Subject: Power thyristor for our welders and battery chargers

Hello,

We build welding sets and industrial chargers and need a stud-mount power thyristor with a flexible cathode lead and a separate gate wire. We would take 30,000 a year. It is a middle-priced part: it must not be the dearest item on the heat sink, but a field failure costs us far more than the device.

Each one has to carry 140 A mean in half-wave 50 Hz service and block 700 V peak. We hold its seating face at 80 °C with up to 250 W flowing into the sink, and the silicon must stay below 125 °C. Welders heat and cool it several times an hour, for ten years. Cabinets may start at -40 °C, and dust and condensation are normal.

It screws into a live heat sink with an M20 x 1.5 hole, 20 mm deep, in a flat seat 50 mm across. Our fitters use a 41 mm spanner and 30 N m. The cathode lead goes on an M10 stud in the middle of a 40 mm wide copper bar, under a conical spring washer 23 mm across. The gate goes under an M4 screw on a trigger unit that gives 0.5 A pulses.

Pulled straight, the cathode hole must reach 220 mm from the heat sink and the gate terminal 225 mm. The cover is 110 mm above the sink, so the lead must turn over below it. Keep the device under 500 g. Our 1,000 V insulation class asks for 14 mm of creepage and 8 mm of clearance outside the device.

We know that your works assembles power semiconductors but has no wafer plant. Please plan around that.

Regards,
Purchasing and Design, Converter Division

## Design

**What the current and the cycling ask for**

Half-wave current of 140 A mean is 140 x 1.57 = 220 A rms. We have no wafer plant, so I buy a finished chip of the next class up: 22 mm across, 0.4 mm thick, centre gate, 800 V, 160 A. Its loss is 250 W, the customer's figure, and the allowance from silicon to seating face is (125 - 80) / 250 = 0.18 K/W.

The cycling decides how the chip is held. Soldering it to a copper base is the cheap way. But copper grows about 14 millionths per kelvin more than silicon, so over an 11 mm radius and 100 K the rim wants to slide 0.015 mm, several times an hour for ten years. Solder would fatigue. I clamp the chip dry instead, between molybdenum discs that grow nearly as silicon does, with one soft silver foil between base and lower disc and another on the chip's top face.

**Holding 3 kN without loading the ceramic**

Three disc springs, 23 x 12.2 x 1.5, stand in series and press with about 3.1 kN. On the 264 mm² of the cathode washer that is 11.7 MPa. Each is squeezed by 0.35 mm, 1.05 mm in all, so 0.04 mm of bedding costs 4% of the force. A single spring would lose 11%.

The reaction could go through the housing, but then the ceramic and its brazes would carry 3.1 kN for life. I put a steel tube, 26 mm outside with a 1.2 mm wall, inside the housing and braze it to the base. It carries 3,100 / 93.5 = 33 MPa. A threaded nut could close it, but the thread would cut into the thin wall and tightening would twist the stack. Instead a ram presses the springs to load, and jaws sink a bead of the tube's wall into a groove in a hard steel pressure ring. The ring is the anvil, so the chip feels only the springs, and closing at load takes up the stack's tolerances.

The tube and springs are at anode potential and the post through their middle is at cathode potential. A 6 mm alumina washer separates the post's foot from the springs, and a PTFE liner covers the stem.

**Base and heat**

The base is chromium-zirconium copper with a 41 mm hexagon, a 15 mm stud and a seating face 40 mm across. The 1.5 mm molybdenum disc gives 1.5 / (0.138 x 380) = 0.03 K/W. The 13 mm of copper, at a mean area near 650 mm², gives 0.06. With silicon and dry faces I allow 0.15 K/W, or 38 K at 250 W. A hexagon 15 mm thick instead of 10 would add about 65 g and take the device over 500 g.

Greased, at a friction of 0.1, 30 N m pulls the stud with about 10.5 kN, or 43 MPa over the 246 mm² at the thread relief, with torsion on top. Furnace-soft copper can yield near that. This is why I choose an alloy that can be gas quenched from the braze and aged.

**A seal that lets the post grow**

Dust and condensation rule out a moulded plastic housing, so the case is alumina brazed to metal and filled with dry nitrogen. Between base and terminal the copper post grows about 0.03 mm more than the ceramic over 100 K. A stiff joint would strain the post by 0.1% and pull on the brazes at each cycle. So the joint between ceramic and base is a soft fold: a dished 0.4 mm Kovar ring on the base and the 0.35 mm flange of the ceramic's Kovar skirt, laser welded at their rims. The seam is 6 mm outside the base braze, which keeps the weld's heat away from it.

Outside, the ceramic gives 23 mm of surface from skirt to gate tube, and the straight line between them is just over 20 mm.

**Getting two conductors out**

At 3.5 A/mm², which I take as the limit for a bare rope, 50 mm² fails with 4.4 and 70 mm² passes with 3.1. Strands cannot be sealed, so the copper terminal has a solid 2 mm cross wall. It is crimped on the post below and on the rope above. The lug is copper tube pressed flat, with 12 mm from the hole's centre to the shoulder for a washer of 11.5 mm radius.

Left bare, the rope would keep its 8 mm from sink and base only by the fitter's care. A lead that sags onto the sink shorts anode to cathode, with an arc that can burn whoever stands at the open cabinet. So a silicone tube with a 0.75 mm wall covers the rope from terminal to lug. At 1,000 V it bears 1.3 kV/mm, and silicone rubber stands more than 10.

The gate contact has to meet the chip's centre, inside the cathode. A small coil spring in the post's lower end holds a silver-plated plunger there with about 5.4 N, or 7 MPa on its 1 mm pip. Its lead leaves by a slanting duct and rises into a thin Kovar tube, which is swaged and welded shut. Post tip and terminal stand 2 mm off the axis to make room for this tube. Outside, a ferrule joins the tube to a 0.75 mm² silicone wire. PVC would stiffen at -40 °C and suffer on the hot rope.

**Making 30,000 a year**

Base, post, terminal and plunger are cold formed copper, turned only where a face or diameter matters. That asks for no undercuts as formed and shallow hollows. Foils, discs, skirt, collar and weld ring come from strip, with one thickness each and easy radii. The alumina is pressed, fired and ground on its braze faces. The pressure ring is turned from heat-treated tube. Centring ring and gate guide are moulded. Steel tube, gate tube, liner and the gate wire's sleeves are cut from stock tube, the brass terminal for the M4 screw is stamped, and the gate spring is coiled. Chip, disc springs, rope, rope sleeve, wires, sleeving and ferrule are bought.

**Order of assembly**

1. Braze weld ring and tube to the base, quench, age, finish both faces, plate.
2. Braze skirt, collar, terminal and gate tube to the ceramic; leak test.
3. Stretch a silicone ring over chip and disc, add the cathode foil and washer, and lower this element onto the seat and its foil.
4. Thread the gate lead through the post, lower the post with its springs, press to load and close the bead.
5. Lead the wire into the gate tube, lower the cap, weld the rim, crimp the terminal, and seal the tube.
6. Leak test, then crimp the rope, draw its sleeve on and crimp the lug, while the dies have room. Solder the gate wire last and slide its sleeve home.

**Check against the brief**

- Current, 140 A mean: chip rated 160 A, met by rating; each unit is tested. Rope at 3.1 A/mm², within the limit for a bare one; in its sleeve it is to be tested.
- Blocking, 700 V: 800 V chip. Met by rating; each unit is tested.
- Silicon below 125 °C: about 118 °C estimated, as a mean. The 50 Hz ripple comes on top and must still be worked out against the 7 K left. To be tested.
- Ten years of cycling: to be tested. The weld ring's brazed root is the weak spot, at an estimated 300 MPa against a yield of 340. Samples must be cycled and leak tested.
- Cold start at -40 °C, dust and condensation: chip and insulation suit the range; the seals are to be tested.
- M20 x 1.5 hole, seat and 41 mm spanner: met. The stud is 15 mm long and the hexagon 46 mm over its corners.
- 30 N m: to be tested. It depends on ageing after the braze, a cycle still to be proved, with 80 HV as the acceptance limit.
- M10 stud and bar: met. Hole 10.5 mm; the washer clears the shoulder by 0.5 mm when centred, which the play of stud and washer can just use up before any tolerance, so the palm must be made longer between hole and shoulder; the barrel's flared mouth begins 38 mm from the hole, beyond the bar's edge at 20 mm.
- M4 screw: met, hole 4.2 mm. Firing from 0.5 A pulses is tested on each unit.
- Reach: met, 242 mm for the cathode. The gate reaches 250 mm, but only with its loose turn round the rope undone.
- Cover at 110 mm: met only if the sleeved rope takes the bend, which is to be tried on samples. Turned over at a 12 mm inner radius, the lead's top is at 67 + 12 + 16.5 + 2.2 = 98 mm, with the gate wire lying over the sleeved rope at its thickest. That leaves 12 mm for the wire's thicker insulation.
- Mass under 500 g: met, 445 g, with 55 g left for the same insulation.
- Creepage 14 mm and clearance 8 mm: met on the case, 23 and over 20. The rope is covered between terminal and lug, and the lug keeps the distance of the bar it is bolted to. Missed on the gate wire, whose insulation is for 600 V.
- 30,000 a year: the processes suit it. Middle price: not costed; that has to be done before an offer.

I accept two more drawbacks. The case cannot be opened for repair. There is no separate cathode sense wire, so the trigger unit's return goes under the lug's nut. 
One I do not accept: only the fitter's care keeps the gate wire off the live heat sink. Before release it must get insulation for the 1,000 V class, and the eye's rear crimp and both sleeves must be worked out anew for the thicker wire. The model doesn't have it yet: it still shows the gate wire with its thinner insulation. Before release, too, the rope's temperature at 220 A must be tested in its sleeve.

design.py (build123d, millimetres) builds the pieces and their assembly, and ends with product, the parts list, where each made piece names the folder of its shop programs. Its other words: bodies: what moves as one, the first standing still; joins: how the copies of a body hold; after: joints that move first; flexible: thin and springy; order: each copy with the way it comes from, and how far; stands: false if it is held, hung or bolted down; mounted: what a wall, door or bench holds; along: threaded on before the wire is fixed; part_of: the larger machine; in_place: wound, tied or threaded where it sits; yearly: how many are made in a year; spec: the ratings, loads, sizes and flows of such a product; tools: tool points with their payload; harnesses: wires and cables with their ends, holds and runs, cut to length; fills: oil, gas, sand, potting or vacuum in a vessel, not drawn; tolerances: datums, sizes and fits that matter, by piece.

FILE: design.py
"""Stud-mount power thyristor, 160 A 800 V: a spring-clamped wafer in a sealed metal and ceramic case."""
from math import radians, tan

from build123d import *


# Heights (_Z) run along the stud's axis from the seating face.
# Base: the stud is ISO 261 M20 x 1.5 with a relief groove, the hexagon takes a 41 spanner
STUD_D, STUD_PITCH, STUD_L, STUD_CHAMFER, CENTRE_D = 20, 1.5, 15, 1.2, 3
RELIEF_D, RELIEF_W = 17.7, 3
HEX_AF, HEX_D, HEX_H, FACE_D = 41, 46, 10, 40
HEX_CHAMFERS = [(HEX_D - FACE_D) / 2 * tan(radians(angle)) for angle in (30, 15)]
SEAT_D, SEAT_Z, DIMPLE_D = 22, 13, 1.5  # the cut that faces the seat runs out into the dimple
REGISTER_Z, LAND_D, LAND_Z = 12.5, 27, 10.4
BRAZE_PLAY, PLAY, EDGE = 0.1, 0.2, 0.3  # at brazing heat a copper spigot takes up half of its PLAY

# Clamped stack, from the seat upward
WAFER_D, CATHODE_D = 22, 19
FOIL_T, ANODE_T, WAFER_T, CATHODE_T, FOOT_H = 0.1, 1.5, 0.4, 0.5, 2.5
DISC_D, DISC_BORE, DISC_T, DISC_EDGE_R = 23, 12.2, 1.5, 0.4
DISC_FREE, DISC_FITTED, DISCS = 2, 1.65, 3  # in series they press with 3.1 kN
SPACER_BORE, SPACER_H, THRUST_T = 12.5, 6, 1  # the spacer's height is the creepage from post to springs
PRESSURE_BORE, PRESSURE_H, BEAD_R, BEAD_DEPTH = 19, 4, 2, 0.6
ANODE_Z = SEAT_Z + FOIL_T
WAFER_Z = ANODE_Z + ANODE_T
CATHODE_Z = WAFER_Z + WAFER_T
POST_Z = CATHODE_Z + FOIL_T + CATHODE_T
SPACER_Z = POST_Z + FOOT_H
THRUST_Z = SPACER_Z + SPACER_H
DISCS_Z = THRUST_Z + THRUST_T
PRESSURE_Z = DISCS_Z + DISCS * DISC_FITTED
BEAD_Z = PRESSURE_Z + PRESSURE_H / 2
RETAINER_D, RETAINER_T, RETAINER_TOP_Z = 26, 1.2, 34.3
RETAINER_BORE = RETAINER_D - 2 * RETAINER_T
PILOT_D = RETAINER_BORE - PLAY  # of all that is centred in the retainer
BEAD_CENTRE = PILOT_D / 2 - BEAD_DEPTH + BEAD_R
CENTRING_D, CENTRING_BORE, CENTRING_LEAD_IN, CENTRING_GRIP = 23, 19.4, 1, 0.4
CENTRING_Z, CENTRING_TOP_Z = ANODE_Z + PLAY, THRUST_Z + CENTRING_GRIP

# Cathode post: its tip stands off the axis, in line with the terminal
CATHODE_X, GATE_X = 2, -9.5
STEM_D, TIP_D, TIP_CHAMFER, SHOULDER_Z, TIP_Z = 11.2, 9, 0.5, 35, 53
LINER_D, LINER_BORE, LINER_H = 12, 11.4, 17.2
DUCT_D, DUCT_ANGLE = 1.6, 19  # one straight drilling, square to the sloping shoulder
DUCT_SLOPE = tan(radians(DUCT_ANGLE))

# Sprung gate contact in the post's well
LEAD_D, LEAD_BEND_R, CRANK_Z = 0.5, 2.75, 36.4  # the sleeving bends over two of its diameters
SLEEVING_D, SLEEVING_END_Z, LEAD_BORE = 1.1, 42, 0.6
PIP_D, PIP_H, PLUNGER_D, PLUNGER_H, FERRULE_D, FERRULE_H = 1, 0.5, 3, 2.5, 1.3, 2
SPRING_D, SPRING_WIRE, SPRING_COILS, SPRING_FREE, SPRING_FITTED = 3, 0.4, 4, 5.7, 4  # 5.4 N
WELL_D, GUIDE_D, GUIDE_BORE, GUIDE_H, GUIDE_ROOF, GUIDE_HOLE = 5, 4.8, 3.3, 7.2, 1, 1.4
SPRING_Z = CATHODE_Z + PIP_H + PLUNGER_H
WELL_Z = SPRING_Z + SPRING_FITTED + GUIDE_ROOF

# Cap: beyond the base's land, weld ring and flange stand free as one fold of a bellows and follow the post as it warms
WELD_RING_D, WELD_RING_T, DISH_FROM_D, DISH_TO_D, DISH_H, FLANGE_D = 40, 0.4, 28, 37.5, 0.3, 39
RETAINER_Z = LAND_Z + WELD_RING_T
FLANGE_Z = RETAINER_Z + DISH_H
SKIRT_T, SKIRT_TOP_Z = 0.35, 21
CERAMIC_D, CERAMIC_TOP_Z, CERAMIC_EDGE_R, CROWN_D, CROWN_Z = 30.5, 40, 2.5, 24, 41
CERAMIC_Z, BAND_D, CERAMIC_BORE, ROOF_Z, ROOF_R = 18, 29.9, 27, 37.5, 1.5
MOAT_X, MOAT_R = -7, 0.5  # parts the gate's braze from the cathode's
COLLAR_D, COLLAR_T, COLLAR_H = 15.5, 0.35, 3
TERMINAL_D, TERMINAL_TOP_Z, WAIST_D, BULGE_Z, CORNERS_D, CRIMP_RAMP = 15, 67, 13, 56, 13.4, 2
LOWER_CRIMP, UPPER_CRIMP = (11.4, 46, 52.5), (11.8, 59.5, TERMINAL_TOP_Z)  # across flats, from, to; each takes 10% off the copper
TERMINAL_Z, NECK_D, CROSS_WALL_Z, SOCKET_Z, BELL = 39.5, 11.5, 54, 56, 0.8
WAIST_Z, ROOF_HOLE = CROWN_Z + COLLAR_H, NECK_D + PLAY
GATE_TUBE_D, GATE_TUBE_BORE, GATE_TUBE_Z, GATE_TOP_Z, FUNNEL_D = 2.4, 1.6, 39, 53, 4
SWAGE_D, SWAGE_L, SWAGE_RAMP = 1.5, 4, 1.5  # the bore shuts on the lead at 1.85 outside

# Power lead, 70 mm2, and its lug for an M10 stud (ISO 273 fine); pulled straight, the hole is 242 from the seating face
ROPE_D, CRIMPED_D = 12, 9  # as sold, which is the bore of both barrels, and as crimped solid
POINT_D, POINT_L = 7, 7  # the rope's end is twisted to a point for the lug
STRANDS, LAY, STRAND_ROOT, ROPE_FLARE = 12, 90, 0.86, 0.2
ROPE_DS = [ROPE_D, ROPE_D, ROPE_D, ROPE_D, 12.5, 13.5, 14.5]  # the sleeve keeps the lay shut until near the lug
ROPE_SLEEVE_GAP, ROPE_SLEEVE_T = 0.25, 0.75  # the wall insulates for the 1,000 V class
BARREL_T, BARREL_L, LUG_SHOULDER_L, MOUTH_FLARE, MOUTH_L = 1.5, 20, 10, 1, 4  # the shoulder clears a DIN 6796 M10 conical washer
BARREL_D, PALM_T, PALM_Y = ROPE_D + 2 * BARREL_T, 2 * BARREL_T, ROPE_D / 2
PALM_W, PALM_END_R, LUG_L, LUG_HOLE, LUG_HOLE_AT = 23, 32, 54, 10.5, 42
DENT_R, DENT_DEPTH, DENT_AT = 4, 1, 10
INDENT_DEPTH = 6.5  # from below, it takes 10% off the strands

# Gate wire: fine tinned strands in silicone, which bears the hot rope; GATE_REACH is from seating face to eye, pulled straight
WIRE_D, GATE_REACH = 2.2, 250
GATE_WIRE, GATE_AMPS = "0.75 mm2 silicone 600 V brown", 0.3  # section and ratings

# Solder cup: a DIN 46228 ferrule that laps the gate tube's neck below and the wire's strands above
CUP_D, CUP_BORE, CUP_L, CUP_FLARE = 2, 1.7, 7, 0.25
CUP_SINK = 0.3  # it stands on the swage's ramp
CUP_Z = GATE_TOP_Z - SWAGE_L - CUP_SINK
CUP_TOP_Z = CUP_Z + CUP_L
JACKET_Z = CUP_TOP_Z + 1  # the insulation stands back from the solder

# Gate eye for an M4 screw: an open-barrel terminal with one crimp on the strands and one on the insulation
EYE_D, EYE_HOLE, EYE_T = 8, 4.2, 0.8
EYE_NECK_W, EYE_NECK_L, EYE_TAPER = 3.6, 8.5, 16
EYE_BARREL_W, EYE_BARREL_H, EYE_BARREL_L, EYE_SEAM = 3, 2.1, 5, 0.02  # the crimp squeezes 0.75 mm2 of strands to 0.65
EYE_GRIP_BORE, EYE_GRIP_L, EYE_WINDOW, EYE_SPINE_W = 2, 4, 2, 1.6  # the insulation ends in the window
EYE_GRIP_D, EYE_WINDOW_AT = EYE_GRIP_BORE + 2 * EYE_T, EYE_NECK_L + EYE_BARREL_L
EYE_GRIP_AT = EYE_WINDOW_AT + EYE_WINDOW
EYE_HOLD_AT, EYE_L = EYE_GRIP_AT + EYE_GRIP_L / 2, EYE_GRIP_AT + EYE_GRIP_L

# Sleeves over both ends of the gate wire
SHORT_SLEEVE_D, SHORT_SLEEVE_BORE, SHORT_SLEEVE_L = 5, 3, 19  # stretched over both crimps, up to the eye's neck
SLEEVE_D, LONG_SLEEVE_L = 4.6, 39
SLEEVE_BORE = 2  # the long sleeve grips tube, cup and wire, and keeps bends off the solder
SLEEVE_TOP_Z = CROWN_Z + LONG_SLEEVE_L
SLEEVE_HOLD_Z = SLEEVE_TOP_Z - 2 * SLEEVE_BORE

CASE = Location((0, 0, HEX_AF / 2), (-90, 0, 0))
LUG = Pos(-22.7, 197, 13.6) * Rot(Z=14) * Rot(X=-3) * Rot(Y=-22) * Rot(X=-90)
EYE = Pos(-49.5, 215, 2.3) * Rot(Z=10) * Rot(Y=-35)
ROPE_BOW, WIRE_BOW = (-7.5, 133, 21.5), (-33.5, 153, 7.5)
WIRE_WRAP = [(0.17, 160, 1.5), (0.22, 95, 1), (0.37, 0, 0.5), (0.53, -85, 4)]  # share of the rope, angle, gap
ROPE_STEPS, WIRE_STEPS = 44, 36
UP = (Align.CENTER, Align.CENTER, Align.MIN)


def washer(d, bore, height):
    with BuildPart() as part:
        with BuildSketch():
            Circle(d / 2)
            if bore:
                Circle(bore / 2, mode=Mode.SUBTRACT)
        extrude(amount=height)
    return part.part


def turned(*profile):
    """A solid of revolution from (radius, height) corners."""
    with BuildPart() as part:
        with BuildSketch(Plane.XZ):
            Polygon(*profile, align=None)
        revolve()
    return part.part


def flanged_band(bore, t, flange_d, height):
    """A drawn band whose flange turns out over a radius of two thicknesses."""
    r = bore / 2
    with BuildPart() as part:
        with BuildSketch(Plane.XZ) as section:
            Polygon((r, 0), (flange_d / 2, 0), (flange_d / 2, t), (r + t, t), (r + t, height), (r, height), align=None)
            fillet(section.vertices().sort_by_distance((r + t, t, 0))[0], 2 * t)
            fillet(section.vertices().sort_by_distance((r, 0, 0))[0], 3 * t)
        revolve()
    return part.part


def make_base():
    stud, relief = STUD_D / 2, RELIEF_D / 2
    with BuildPart() as part:
        with BuildSketch(Plane.XZ):
            Polygon((0, CENTRE_D / 2 - STUD_L), (CENTRE_D / 2, -STUD_L), (stud - STUD_CHAMFER, -STUD_L),
                    (stud, STUD_CHAMFER - STUD_L), (stud, -RELIEF_W), (relief, -RELIEF_W), (relief, 0),
                    (FACE_D / 2, 0), (HEX_D / 2, HEX_CHAMFERS[0]), (HEX_D / 2, HEX_H - HEX_CHAMFERS[1]),
                    (FACE_D / 2, HEX_H), (LAND_D / 2, HEX_H), (LAND_D / 2, LAND_Z), (PILOT_D / 2, LAND_Z),
                    (PILOT_D / 2, REGISTER_Z), (SEAT_D / 2, REGISTER_Z), (SEAT_D / 2, SEAT_Z - EDGE),
                    (SEAT_D / 2 - EDGE, SEAT_Z), (DIMPLE_D / 2, SEAT_Z), (0, SEAT_Z - DIMPLE_D / 2), align=None)
        revolve()
        with BuildSketch():
            RegularPolygon(HEX_AF / 2, 6, major_radius=False)
        extrude(amount=STUD_L, both=True, mode=Mode.INTERSECT)
    return part.part


def dish(bore, d, z):
    """One face of the weld ring, from the inside outward."""
    return [(bore / 2, z), (DISH_FROM_D / 2, z), (DISH_TO_D / 2, z + DISH_H), (d / 2, z + DISH_H)]


def make_weld_ring():
    """Centred on the base's register and brazed on its land; the seam lies on the raised rim, 6 from the braze."""
    return turned(*dish(RETAINER_BORE, WELD_RING_D, 0), *dish(RETAINER_BORE, WELD_RING_D, WELD_RING_T)[::-1])


def make_retainer():
    """Steel tube. A ram holds the pressure ring at load, and jaws on the ram close radially and sink a bead into its groove."""
    with BuildPart() as part:
        with BuildSketch(Plane.XZ):
            with Locations((BEAD_CENTRE, BEAD_Z - RETAINER_Z)):
                Circle(BEAD_R)
            split(bisect_by=Plane.YZ.offset(RETAINER_D / 2), keep=Keep.BOTTOM)
            with Locations((RETAINER_BORE / 2, 0)):
                Rectangle(RETAINER_T, RETAINER_TOP_Z - RETAINER_Z, align=Align.MIN)
            with Locations((BEAD_CENTRE, BEAD_Z - RETAINER_Z)):
                SlotCenterPoint((RETAINER_T, 0), (0, 0), 2 * (BEAD_R - RETAINER_T), mode=Mode.SUBTRACT)
        revolve()
    return part.part


def make_anode_foil():
    return washer(PILOT_D, 0, FOIL_T)


def make_anode_disc():
    return washer(WAFER_D, 0, ANODE_T)


def make_wafer():
    return washer(WAFER_D, 0, WAFER_T)


def make_cathode_foil():
    return washer(CATHODE_D, WELL_D, FOIL_T)


def make_cathode_washer():
    return washer(CATHODE_D, WELL_D, CATHODE_T)


def make_centring_ring():
    """Stretched over wafer and anode disc, it holds them and the cathode washers as one element.
    The thrust washer presses its ledge onto the wafer's rim."""
    outer, pocket, bore = CENTRING_D / 2, (WAFER_D - CENTRING_GRIP) / 2, CENTRING_BORE / 2
    return turned((pocket + EDGE, CENTRING_Z), (outer, CENTRING_Z), (outer, CENTRING_TOP_Z),
                  (bore + CENTRING_LEAD_IN, CENTRING_TOP_Z), (bore, CENTRING_TOP_Z - 2 * CENTRING_LEAD_IN),
                  (bore, CATHODE_Z), (pocket, CATHODE_Z), (pocket, CENTRING_Z + EDGE))


def make_cathode_post():
    """The tip keeps within the stem's outline, so the springs pass over it; 225 degrees of its round centre it in the terminal."""
    foot, stem, tip = CATHODE_D / 2, STEM_D / 2, TIP_D / 2
    well, shoulder, top = (z - POST_Z for z in (WELL_Z, SHOULDER_Z, TIP_Z))
    with BuildPart() as part:
        add(turned((0, 0), (foot - EDGE, 0), (foot, EDGE), (foot, FOOT_H), (stem, FOOT_H), (stem, top), (0, top)))
        with Locations((CATHODE_X, 0)):
            add(turned((tip, shoulder), (tip + stem, shoulder - stem * DUCT_SLOPE), (tip + stem, top),
                       (tip - TIP_CHAMFER, top), (tip, top - TIP_CHAMFER)), mode=Mode.SUBTRACT)
        Cylinder(WELL_D / 2, well, align=UP, mode=Mode.SUBTRACT)
        with Locations(Pos(Z=well) * Rot(Y=-DUCT_ANGLE) * Pos(Z=-DUCT_D)):
            Cylinder(DUCT_D / 2, shoulder, align=UP, mode=Mode.SUBTRACT)
    return part.part


def make_stem_liner():
    return washer(LINER_D, LINER_BORE, LINER_H)


def make_insulating_washer():
    return washer(CATHODE_D, SPACER_BORE, SPACER_H)


def make_thrust_washer():
    return washer(PILOT_D, DISC_BORE, THRUST_T)


def make_disc_spring():
    """As loaded, about its middle plane, the outer edge up."""
    inner, outer, h = DISC_BORE / 2, DISC_D / 2, DISC_FITTED / 2
    with BuildPart() as part:
        with BuildSketch(Plane.XZ) as section:
            Polygon((inner, -h), (outer, h - DISC_T), (outer, h), (inner, DISC_T - h), align=None)
            fillet(section.vertices(), DISC_EDGE_R)
        revolve()
    return part.part


def make_pressure_ring():
    with BuildPart() as part:
        add(washer(PILOT_D, PRESSURE_BORE, PRESSURE_H))
        with Locations((0, 0, PRESSURE_H / 2)):
            Torus(BEAD_CENTRE, BEAD_R, mode=Mode.SUBTRACT)
    return part.part


def make_gate_guide():
    """Slips into the well; the gate spring holds it against the floor."""
    with BuildPart() as part:
        add(washer(GUIDE_D, GUIDE_HOLE, GUIDE_H))
        chamfer(part.faces().sort_by(Axis.Z)[-1].outer_wire().edges(), EDGE)
        Cylinder(GUIDE_BORE / 2, GUIDE_H - GUIDE_ROOF, align=UP, mode=Mode.SUBTRACT)
    return part.part


def plunger_profile(d, bore, height):
    """Contact pip and body under a ferrule of that size."""
    top = PIP_H + PLUNGER_H
    return [(0, 0), (PIP_D / 2, 0), (PIP_D / 2 + EDGE, PIP_H), (PLUNGER_D / 2, PIP_H), (PLUNGER_D / 2, top),
            (d / 2, top), (d / 2, top + height), (bore / 2, top + height), (bore / 2, top), (0, top)]


def make_gate_plunger():
    """The gate contact; its ferrule is crimped on the gate lead."""
    return turned(*plunger_profile(FERRULE_D, LEAD_D, FERRULE_H))


def make_gate_spring():
    return washer(SPRING_D, SPRING_D - 2 * SPRING_WIRE, SPRING_FITTED)


def gate_run(d, bore, start, end):
    """Up the post's duct, over the liner and up into the gate tube."""
    with BuildPart() as part:
        with BuildLine(Plane.XZ):
            FilletPolyline((0, start), (0, WELL_Z), ((WELL_Z - CRANK_Z) * DUCT_SLOPE, CRANK_Z), (GATE_X, CRANK_Z),
                           (GATE_X, end), radius=LEAD_BEND_R)
        with BuildSketch(Plane.XY.offset(start)):
            Circle(d / 2)
            if bore:
                Circle(bore / 2, mode=Mode.SUBTRACT)
        sweep()
    return part.part


def make_gate_lead():
    return gate_run(LEAD_D, 0, SPRING_Z, GATE_TOP_Z)


def make_lead_sleeving():
    return gate_run(SLEEVING_D, LEAD_BORE, SPRING_Z + FERRULE_H, SLEEVING_END_Z)


def make_skirt():
    return flanged_band(BAND_D + BRAZE_PLAY, SKIRT_T, FLANGE_D, SKIRT_TOP_Z - FLANGE_Z)


def make_collar():
    return flanged_band(NECK_D + BRAZE_PLAY, COLLAR_T, COLLAR_D, COLLAR_H)


def make_insulator():
    """A shoulder stops the skirt, the roof's bore centres the terminal, and the gate tube stands on a ledge over a funnel."""
    outer, band, inner, crown = CERAMIC_D / 2, BAND_D / 2, CERAMIC_BORE / 2, CROWN_D / 2
    with BuildPart() as part:
        with BuildSketch(Plane.XZ) as section:
            Polygon((inner, CERAMIC_Z), (band, CERAMIC_Z), (band, SKIRT_TOP_Z), (outer, SKIRT_TOP_Z), (outer, CERAMIC_TOP_Z),
                    (crown, CERAMIC_TOP_Z), (crown, CROWN_Z), (0, CROWN_Z), (0, ROOF_Z), (inner, ROOF_Z), align=None)
            for r, z, radius in ((outer, CERAMIC_TOP_Z, CERAMIC_EDGE_R), (inner, ROOF_Z, ROOF_R), (crown, CERAMIC_TOP_Z, EDGE)):
                fillet(section.vertices().sort_by_distance((r, z, 0))[0], radius)
            chamfer(section.vertices().sort_by_distance((inner, CERAMIC_Z, 0))[0], EDGE)
        revolve()
        with Locations((CATHODE_X, 0, CROWN_Z)):
            Hole(ROOF_HOLE / 2)
        with Locations((GATE_X, 0, CROWN_Z)):
            Hole((GATE_TUBE_D + BRAZE_PLAY) / 2, CROWN_Z - GATE_TUBE_Z)
        with Locations(Pos(GATE_X, 0, ROOF_Z) * Rot(X=180)):
            CounterSinkHole(GATE_TUBE_BORE / 2, FUNNEL_D / 2, CROWN_Z - ROOF_Z, 90)
        with Locations((MOAT_X, 0, CROWN_Z)):
            Cylinder(MOAT_R, CROWN_D, rotation=(90, 0, 0), mode=Mode.SUBTRACT)
    return part.part


def crimp_dies(across, start, end, turn):
    """The six jaws of a hexagon crimp, with sloping ends."""
    flat, slope = across / 2, CRIMP_RAMP
    with BuildPart() as jaw:
        with BuildSketch(Plane.XZ):
            Polygon((flat, start), (flat + slope, start - slope), (flat + slope, end + slope), (flat, end), align=None)
        extrude(amount=flat, both=True)
    return [Rot(Z=turn + 60 * k) * jaw.part for k in range(6)]


def socket_profile():
    """The rope's end as crimped, from the bell mouth down to the bulb that stays behind the crimp."""
    crimped, start = CRIMPED_D / 2, UPPER_CRIMP[1]
    return [(crimped + BELL / 2, TERMINAL_TOP_Z), (crimped, TERMINAL_TOP_Z - BELL), (crimped, start),
            (ROPE_D / 2, start - CRIMP_RAMP), (ROPE_D / 2, SOCKET_Z), (0, SOCKET_Z)]


def make_terminal():
    """Copper sleeve with a gas-tight cross wall; it stands on the collar, crimped on the post below and on the rope above."""
    bore, (_, low, high) = (TIP_D + PLAY) / 2, LOWER_CRIMP
    with BuildPart() as part:
        with BuildSketch(Plane.XZ):
            Polygon((0, CROSS_WALL_Z), (bore, CROSS_WALL_Z), (bore, TERMINAL_Z + EDGE), (bore + EDGE, TERMINAL_Z),
                    (NECK_D / 2, TERMINAL_Z), (NECK_D / 2, WAIST_Z), (WAIST_D / 2, WAIST_Z), (WAIST_D / 2, high),
                    (TERMINAL_D / 2, BULGE_Z), (TERMINAL_D / 2, UPPER_CRIMP[1] - CRIMP_RAMP), (CORNERS_D / 2, UPPER_CRIMP[1]),
                    (CORNERS_D / 2, TERMINAL_TOP_Z), *socket_profile(), align=None)
        revolve()
        with Locations((0, 0, low)):
            Cylinder(bore, high - low, align=UP)
        add(Pos(-CATHODE_X, 0, POST_Z) * make_cathode_post(), mode=Mode.SUBTRACT)
        for jaw in crimp_dies(*LOWER_CRIMP, 30) + crimp_dies(*UPPER_CRIMP, 0):
            add(jaw, mode=Mode.SUBTRACT)
    return part.part


def make_gate_tube():
    """Its end is swaged onto the gate lead and welded shut; the swaged neck takes the solder cup."""
    top = GATE_TOP_Z - GATE_TUBE_Z
    side = lambda d, neck: [(d / 2, 0), (d / 2, top - SWAGE_L - SWAGE_RAMP), (neck / 2, top - SWAGE_L), (neck / 2, top)]
    return turned(*side(GATE_TUBE_D, SWAGE_D), *side(GATE_TUBE_BORE, LEAD_D)[::-1])


def make_solder_cup():
    """The flare leads the strands in, and is a barb in the long sleeve."""
    side = lambda d: [(d / 2, 0), (d / 2, CUP_L - 2 * CUP_FLARE), (d / 2 + CUP_FLARE, CUP_L)]
    return turned(*side(CUP_D), *side(CUP_BORE)[::-1])


def lug_barrel(d, end, w, t):
    """Flared at the mouth, round as far as the shoulder, then falling to a flat of w x t at end."""
    quarters = Wire([Edge.make_circle(d / 2, Plane.XY.offset(BARREL_L), 45 + 90 * k, 135 + 90 * k) for k in range(4)])
    with BuildPart() as part:
        with BuildSketch(Plane.XY.offset(end), mode=Mode.PRIVATE) as flat, Locations((0, PALM_Y)):
            SlotOverall(w, t)
        loft([Face(quarters), flat.sketch.face()], ruled=True)
        Cylinder(d / 2, BARREL_L, align=UP)
        Cone(d / 2 + MOUTH_FLARE, d / 2, MOUTH_L, align=UP)
    return part.part


def lug_punches(r):
    """The deep indent from the palm's side and the anvil's mark opposite."""
    with BuildPart() as part:
        for side, depth in ((1, INDENT_DEPTH), (-1, DENT_DEPTH)):
            with Locations(Location((0, side * (BARREL_D / 2 + DENT_R - depth), DENT_AT), (-90 * side, 0, 0))):
                Sphere(r, arc_size2=0, align=(Align.CENTER, Align.CENTER, Align.MAX))
                Cylinder(r, BARREL_D, align=UP)
    return part.part


def make_lug():
    """Tube pressed flat to one side, with an indent crimp in the barrel; the mouth is at z = 0."""
    palm = BARREL_L + LUG_SHOULDER_L
    with BuildPart() as hollow:
        add(lug_barrel(ROPE_D, palm - BARREL_T, PALM_W - PALM_T, EDGE))
        add(lug_punches(DENT_R + BARREL_T), mode=Mode.SUBTRACT)
    with BuildPart() as part:
        add(lug_barrel(BARREL_D, palm, PALM_W, PALM_T))
        extrude(part.faces().sort_by(Axis.Z)[-1], amount=LUG_L)
        with BuildSketch(Plane.XZ), Locations((0, LUG_L - PALM_END_R)):
            Circle(PALM_END_R)
        extrude(amount=BARREL_D, both=True, mode=Mode.INTERSECT)
        with Locations(Plane.XZ), Locations((0, LUG_HOLE_AT)):
            Hole(LUG_HOLE / 2)
        add(lug_punches(DENT_R), mode=Mode.SUBTRACT)
        add(hollow.part, mode=Mode.SUBTRACT)
    return part.part


ROPE_ENDS = Plane(CASE * Pos(CATHODE_X, 0, TERMINAL_TOP_Z + ROPE_FLARE)), Plane(LUG * Pos(Z=-ROPE_FLARE))
ROPE_PATH = Spline(ROPE_ENDS[0].origin, ROPE_BOW, ROPE_ENDS[1].origin, tangents=[end.z_dir for end in ROPE_ENDS])


def across_rope(u):
    along = ROPE_PATH % u
    return Plane(ROPE_PATH @ u, x_dir=along.cross(Vector(0, 0, 1)), z_dir=along)


def rope_diameter(u):
    k = min(int(u * (len(ROPE_DS) - 1)), len(ROPE_DS) - 2)
    return ROPE_DS[k] + (ROPE_DS[k + 1] - ROPE_DS[k]) * (u * (len(ROPE_DS) - 1) - k)


def rope_section(d):
    """The outer strands, side by side."""
    step = 360 / STRANDS
    at = lambda r, k: Vector(r, 0).rotate(Axis.Z, k * step)
    with BuildSketch() as section:
        with BuildLine():
            for k in range(STRANDS):
                ThreePointArc(at(STRAND_ROOT * d / 2, k), at(d / 2, k + 0.5), at(STRAND_ROOT * d / 2, k + 1))
        make_face()
    return section.face()


def make_power_lead():
    start, end = ROPE_ENDS
    sections = [across_rope(u) * Rot(Z=-360 * u * ROPE_PATH.length / LAY) * rope_section(rope_diameter(u))
                for u in (k / ROPE_STEPS for k in range(ROPE_STEPS + 1))]
    with BuildPart() as part:
        loft(sections)
        with BuildSketch(start):
            Circle((CRIMPED_D + BELL) / 2)
        extrude(amount=-ROPE_FLARE)
        add(in_case(0, CATHODE_X) * turned((0, TERMINAL_TOP_Z), *socket_profile()))
        with BuildSketch(end.offset(BARREL_L - POINT_L)) as round_end:
            Circle(ROPE_D / 2)
        with BuildSketch(end.offset(BARREL_L)), Locations((0, (ROPE_D - POINT_D) / 2)):
            Circle(POINT_D / 2)
        loft()
        extrude(round_end.sketch, amount=POINT_L - BARREL_L)
        add(LUG * lug_punches(DENT_R + BARREL_T), mode=Mode.SUBTRACT)
    return part.part


def round_rope(gap):
    """Circles along the rope, that far outside its strands."""
    return [across_rope(u) * Circle(rope_diameter(u) / 2 + gap).face()
            for u in (k / ROPE_STEPS for k in range(ROPE_STEPS + 1))]


def make_rope_sleeve():
    """It covers the rope from terminal to lug, which keep it in place."""
    outside, bore = round_rope(ROPE_SLEEVE_GAP + ROPE_SLEEVE_T), round_rope(ROPE_SLEEVE_GAP)
    with BuildPart() as part:
        loft(outside)
        loft(bore, mode=Mode.SUBTRACT)
    return part.part


def eye_neck():
    """Corners of the neck that tapers from the ring to the barrel."""
    flank = Vector(EYE_D / 2, 0).rotate(Axis.Z, -EYE_TAPER)
    half = [(flank.X, flank.Y), (EYE_NECK_W / 2, -EYE_NECK_L)]
    return [(-x, y) for x, y in half] + half[::-1]


def eye_tongue():
    """Ring, neck and the spine that carries the wings."""
    with BuildPart() as part:
        with BuildSketch():
            Circle(EYE_D / 2)
            Polygon(*eye_neck(), align=None)
            Rectangle(EYE_SPINE_W, EYE_L, align=(Align.CENTER, Align.MAX))
            Circle(EYE_HOLE / 2, mode=Mode.SUBTRACT)
        extrude(amount=EYE_T)
    return part.part


def make_gate_eye():
    """The front wings are crimped shut on the strands, the rear ones on the insulation."""
    with BuildPart() as part:
        add(eye_tongue())
        with BuildSketch(Plane.XZ.offset(EYE_NECK_L)), Locations((0, EYE_BARREL_H / 2)):
            SlotOverall(EYE_BARREL_W, EYE_BARREL_H)
            SlotOverall(EYE_BARREL_W - 2 * EYE_T, EYE_BARREL_H - 2 * EYE_T, mode=Mode.SUBTRACT)
            Rectangle(EYE_SEAM, EYE_BARREL_H, align=(Align.CENTER, Align.MIN), mode=Mode.SUBTRACT)
        extrude(amount=EYE_BARREL_L)
        with BuildSketch(Plane.XZ.offset(EYE_GRIP_AT)), Locations((0, EYE_GRIP_D / 2)):
            Circle(EYE_GRIP_D / 2)
            Circle(EYE_GRIP_BORE / 2, mode=Mode.SUBTRACT)
            Rectangle(EYE_SEAM, EYE_GRIP_D, align=(Align.CENTER, Align.MIN), mode=Mode.SUBTRACT)
        extrude(amount=EYE_GRIP_L)
    return part.part


def make_long_sleeve():
    return washer(SLEEVE_D, SLEEVE_BORE, LONG_SLEEVE_L)


def make_short_sleeve():
    return washer(SHORT_SLEEVE_D, SHORT_SLEEVE_BORE, SHORT_SLEEVE_L)


def in_case(z, x=0):
    return CASE * Pos(x, 0, z)


def in_eye(back):
    """On the axis of the eye's insulation grip, z pointing back along the wire."""
    return EYE * Location((0, -back, EYE_GRIP_D / 2), (90, 0, 0))


if __name__ == "__main__":
    disc_spring = make_disc_spring()
    assembly = Compound(children=[
        in_case(0) * make_base(),  # Base-1
        in_case(LAND_Z) * make_weld_ring(),  # Weld ring-1
        in_case(RETAINER_Z) * make_retainer(),  # Retainer-1
        in_case(SEAT_Z) * make_anode_foil(),  # Anode foil-1
        in_case(ANODE_Z) * make_anode_disc(),  # Anode disc-1
        in_case(WAFER_Z) * make_wafer(),  # Wafer-1
        in_case(0) * make_centring_ring(),  # Centring ring-1
        in_case(CATHODE_Z) * make_cathode_foil(),  # Cathode foil-1
        in_case(CATHODE_Z + FOIL_T) * make_cathode_washer(),  # Cathode washer-1
        in_case(POST_Z) * make_cathode_post(),  # Cathode post-1
        in_case(SPACER_Z) * make_stem_liner(),  # Stem liner-1
        in_case(SPACER_Z) * make_insulating_washer(),  # Insulating washer-1
        in_case(THRUST_Z) * make_thrust_washer(),  # Thrust washer-1
        *[in_case(DISCS_Z + (k + 0.5) * DISC_FITTED) * Rot(X=180 * k) * disc_spring for k in range(DISCS)],  # Disc spring
        in_case(PRESSURE_Z) * make_pressure_ring(),  # Pressure ring-1
        in_case(WELL_Z - GUIDE_H) * make_gate_guide(),  # Gate guide-1
        in_case(SPRING_Z) * make_gate_spring(),  # Gate spring-1
        in_case(CATHODE_Z) * make_gate_plunger(),  # Gate plunger-1
        in_case(0) * make_gate_lead(),  # Gate lead-1
        in_case(0) * make_lead_sleeving(),  # Lead sleeving-1
        in_case(FLANGE_Z) * make_skirt(),  # Skirt-1
        in_case(0) * make_insulator(),  # Insulator-1
        in_case(CROWN_Z, CATHODE_X) * make_collar(),  # Collar-1
        in_case(0, CATHODE_X) * make_terminal(),  # Terminal-1
        in_case(GATE_TUBE_Z, GATE_X) * make_gate_tube(),  # Gate tube-1
        Location() * make_power_lead(),  # Power lead-1
        Location() * make_rope_sleeve(),  # Rope sleeve-1
        LUG * make_lug(),  # Lug-1
        in_case(CUP_Z, GATE_X) * make_solder_cup(),  # Solder cup-1
        in_case(CROWN_Z, GATE_X) * make_long_sleeve(),  # Long sleeve-1
        EYE * make_gate_eye(),  # Gate eye-1
        in_eye(EYE_NECK_L) * make_short_sleeve(),  # Short sleeve-1
    ])

ABOVE, BELOW = [0, 1, 0], [0, -1, 0]
EYE_BACK = Plane(in_eye(0)).z_dir


def on_gate(z):
    return list(in_case(z, GATE_X).position)


def on_eye(back):
    return list(in_eye(back).position)


def on_rope(u, angle, gap):
    """Where the gate wire passes the sleeved rope."""
    sleeved = rope_diameter(u) + 2 * (ROPE_SLEEVE_GAP + ROPE_SLEEVE_T)
    return list((across_rope(u) * Rot(Z=-angle) * Pos((sleeved + WIRE_D) / 2 + gap)).position)


def gate_wire_way():
    """From the mouth of one sleeve to that of the other, in a loose turn round the rope."""
    places = [on_gate(SLEEVE_TOP_Z), *[on_rope(*place) for place in WIRE_WRAP], WIRE_BOW, on_eye(EYE_NECK_L + SHORT_SLEEVE_L)]
    way = Spline(*map(Vector, places), tangents=[Vector(ABOVE), -EYE_BACK], tangent_scalars=[1, 1])
    return [list(way @ (k / WIRE_STEPS)) for k in range(1, WIRE_STEPS + 1)]


def put(way, travel, *copies):
    return [{"put": [copy], "from": list(way), "travel": travel} for copy in copies]


def made(name, material, finish, **words):
    return {name: {"folder": name.lower().replace(" ", "_"), "material": material, "finish": finish, **words}}


product = {
    "name": "Stud-mount power thyristor with flexible lead, 160 A",
    "yearly": 30000,
    "part_of": "power converter",
    "pieces": {
        **made("Base", "copper CuCr1Zr", "nickel", threads=[
            {"male": True, "d": STUD_D, "pitch": STUD_PITCH, "from": [0, 0, -STUD_L], "to": [0, 0, -RELIEF_W]}]),
        **made("Weld ring", "nickel alloy Kovar", "nickel"),
        **made("Retainer", "structural steel S355", "nickel", set=True),
        **made("Anode foil", "fine silver", "silver"),
        **made("Anode disc", "molybdenum", "molybdenum"),
        **made("Centring ring", "silicone", "white rubber"),
        **made("Cathode foil", "fine silver", "silver"),
        **made("Cathode washer", "molybdenum", "molybdenum"),
        **made("Cathode post", "copper OFHC", "nickel"),
        **made("Stem liner", "PTFE", "white plastic"),
        **made("Insulating washer", "ceramic Al2O3", "white ceramic"),
        **made("Thrust washer", "spring steel", "steel"),
        **made("Pressure ring", "alloy steel 42CrMo4", "steel"),
        **made("Gate guide", "PEEK", "beige plastic"),
        **made("Gate spring", "stainless steel 304", "stainless steel"),
        **made("Gate plunger", "copper OFHC", "silver", set=True),
        **made("Skirt", "nickel alloy Kovar", "nickel"),
        **made("Insulator", "ceramic Al2O3", "#b93a5c glaze"),
        **made("Collar", "copper OFHC", "nickel"),
        **made("Terminal", "copper OFHC", "nickel", set=True),
        **made("Gate tube", "nickel alloy Kovar", "nickel", set=True),
        **made("Lug", "copper ETP", "tin", set=True),
        **made("Long sleeve", "silicone", "#f0d5b0 rubber"),
        **made("Gate eye", "brass C260", "tin", set=True),
        **made("Short sleeve", "silicone", "#f0d5b0 rubber"),
        "Wafer": {"bought": "thyristor chip 22 x 0.4, centre gate, edge passivated, 800 V 160 A 250 W",
                  "material": "crystal silicon", "finish": "dark grey", "grams": 0.4},
        "Disc spring": {"bought": f"disc spring DIN 2093 {DISC_D} x {DISC_BORE} x {DISC_T}, free height {DISC_FREE}",
                        "material": "spring steel", "finish": "blackened steel", "grams": 3.5},
        "Gate lead": {"bought": "soft silver-plated copper wire 0.5", "material": "copper OFHC", "finish": "silver",
                      "grams": 0.08, "flexible": True},
        "Lead sleeving": {"bought": "PTFE wire sleeving 0.6 x 1.1", "material": "PTFE", "finish": "white plastic",
                          "grams": 0.1, "flexible": True},
        "Power lead": {"bought": "flexible stranded cable DIN 46438, bare tinned copper, 70 mm2",
                       "material": "copper ETP", "finish": "tin", "grams": 105},
        "Rope sleeve": {"bought": "silicone rubber tube 12.5 x 14", "material": "silicone", "finish": "#f0d5b0 rubber",
                        "grams": 5, "flexible": True},
        "Solder cup": {"bought": "uninsulated ferrule DIN 46228 A 1.5-7", "material": "copper ETP", "finish": "tin", "grams": 0.05},
    },
    "bodies": {"case": []},
    "joins": [
        ["Retainer-1", "Base-1", "braze"],  # the base is quenched and aged in the same furnace, so that its stud is not left soft
        ["Weld ring-1", "Base-1", "braze"],
        ["Retainer-1", "Weld ring-1", "braze"],
        ["Skirt-1", "Insulator-1", "braze"],
        ["Collar-1", "Insulator-1", "braze"],
        ["Terminal-1", "Collar-1", "braze"],
        ["Gate tube-1", "Insulator-1", "braze"],
        ["Retainer-1", "Pressure ring-1", "stake"],  # the ring is the jaws' anvil, so the wafer bears only the springs
        ["Skirt-1", "Weld ring-1", "weld"],  # one laser seam round the flange's rim, in dry nitrogen
        ["Terminal-1", "Cathode post-1", "crimp"],
        ["Gate plunger-1", "Gate lead-1", "crimp"],
        ["Gate tube-1", "Gate lead-1", "crimp"],
        ["Gate tube-1", "Gate lead-1", "weld"],  # the trimmed end is fused by laser: the case's last seal
        ["Terminal-1", "Power lead-1", "crimp"],
        ["Lug-1", "Power lead-1", "crimp"],
        ["Solder cup-1", "Gate tube-1", "solder"],  # Sn96.5Ag3.5 on the tinned neck, in one heat with the gate wire
        ["Long sleeve-1", "Gate tube-1", "press"],  # rubber stretched over metal
        ["Short sleeve-1", "Gate eye-1", "press"],  # rubber stretched over metal
    ],
    # the stud is the anode and the rope the cathode, by which the gate current returns;
    # the rope and the solid lead that seals the gate tube are pieces of their own;
    "harnesses": [{
        "name": "Gate wire", "after": "@eye",
        "ends": {"cup": {"on": "Solder cup-1", "by": "solder", "at": on_gate(CUP_TOP_Z), "out": ABOVE},
                 "eye": {"on": "Gate eye-1", "drawn": "Gate eye-1", "by": "ring M4",
                         "at": on_eye(EYE_WINDOW_AT), "out": list(EYE_BACK)}},
        "holds": {"sleeve": {"by": "Long sleeve-1", "after": "Long sleeve-1", "at": on_gate(SLEEVE_HOLD_Z), "along": ABOVE},
                  "grip": {"by": "Gate eye-1", "at": on_eye(EYE_HOLD_AT), "along": list(-EYE_BACK)}},
        "runs": [["cup", SLEEVE_HOLD_Z - JACKET_Z, "sleeve"],
                 {"via": ["sleeve", GATE_REACH - SLEEVE_HOLD_Z - EYE_HOLD_AT, *gate_wire_way(), "grip"], "dressed": True},
                 ["grip", EYE_HOLD_AT - EYE_WINDOW_AT, "eye"]],
        "wires": [["GATE", "cup.1", "eye.1", GATE_WIRE, GATE_AMPS]],
    }],
    "order": [
        {"group": "cap", "steps": [
            {"put": ["Insulator-1"]},
            *put(BELOW, 10, "Skirt-1"),
            *put(ABOVE, 35, "Collar-1", "Gate tube-1", "Terminal-1")]},
        {"put": ["Base-1"]},
        *put(ABOVE, 30, "Weld ring-1", "Retainer-1", "Anode foil-1"),
        {"group": "element", "steps": [
            {"put": ["Anode disc-1"]},
            *put(ABOVE, 15, "Wafer-1", "Centring ring-1", "Cathode foil-1", "Cathode washer-1")]},
        {"group": "post", "steps": [
            {"put": ["Cathode post-1"]},
            *put(ABOVE, 40, "Stem liner-1", "Insulating washer-1", "Thrust washer-1",
                 *[f"Disc spring-{k + 1}" for k in range(DISCS)], "Pressure ring-1"),
            *put(BELOW, 12, "Gate guide-1", "Gate spring-1", "Gate plunger-1"),
            # the lead is threaded straight and overlong, with the plunger on its end; once the bead is closed it is cranked,
            # started through the gate tube with the cap held clear, and trimmed after the swage
            {"put": ["Gate lead-1"], "in_place": "threaded"},
            {"put": ["Lead sleeving-1"], "in_place": "threaded"}]},
        *put(ABOVE, 50, "@element", "@post", "@cap", "Power lead-1"),
        {"put": ["Rope sleeve-1"], "in_place": "threaded"},  # before the lug, whose palm is wider than its bore
        *put(Plane(LUG).z_dir, 25, "Lug-1"),
        # the gate wire follows the heavy crimps, whose dies need its room; it comes with its eye crimped on
        # and both sleeves strung, and the long one is slid home once the solder is cold
        *put(ABOVE, 10, "Solder cup-1"),
        {"group": "eye", "steps": [{"put": ["Gate eye-1"]}, *put(EYE_BACK, 15, "Short sleeve-1")]},
        *put([0, 0, 1], 30, "@eye"),
        *put(ABOVE, 15, "Long sleeve-1"),
    ],
    "fills": [{"in": "Insulator-1", "of": "nitrogen gas", "litres": 0.005}],
    "tolerances": {"Cathode post": {"datums": [[STEM_D / 2, 0, 0], [CATHODE_D / 2, 0, FOOT_H / 2]]}},  # the lapped foot and its rim
    "stands": False,
    "mounted": ["Base-1"],
    "spec": {
        "mates": [["Base-1", "M20x1.5"], ["Lug-1", "lug M10"], ["Gate eye-1", "lug M4"]],
        "swap": {"pull": ABOVE, "grip": "Base-1", "release": "unscrew the stud", "live": False, "tools": True},
        "volts": 800, "amps": 160, "hz": 50, "ka": 4.5, "watts_lost": 250, "cooling": "heat sink on the stud",
        "celsius": [-60, 125], "grams": 445,
        "loads": [{"on": "Retainer-1", "newtons": 3100, "way": ABOVE, "at": list(in_case(BEAD_Z).position)}],
    },
}
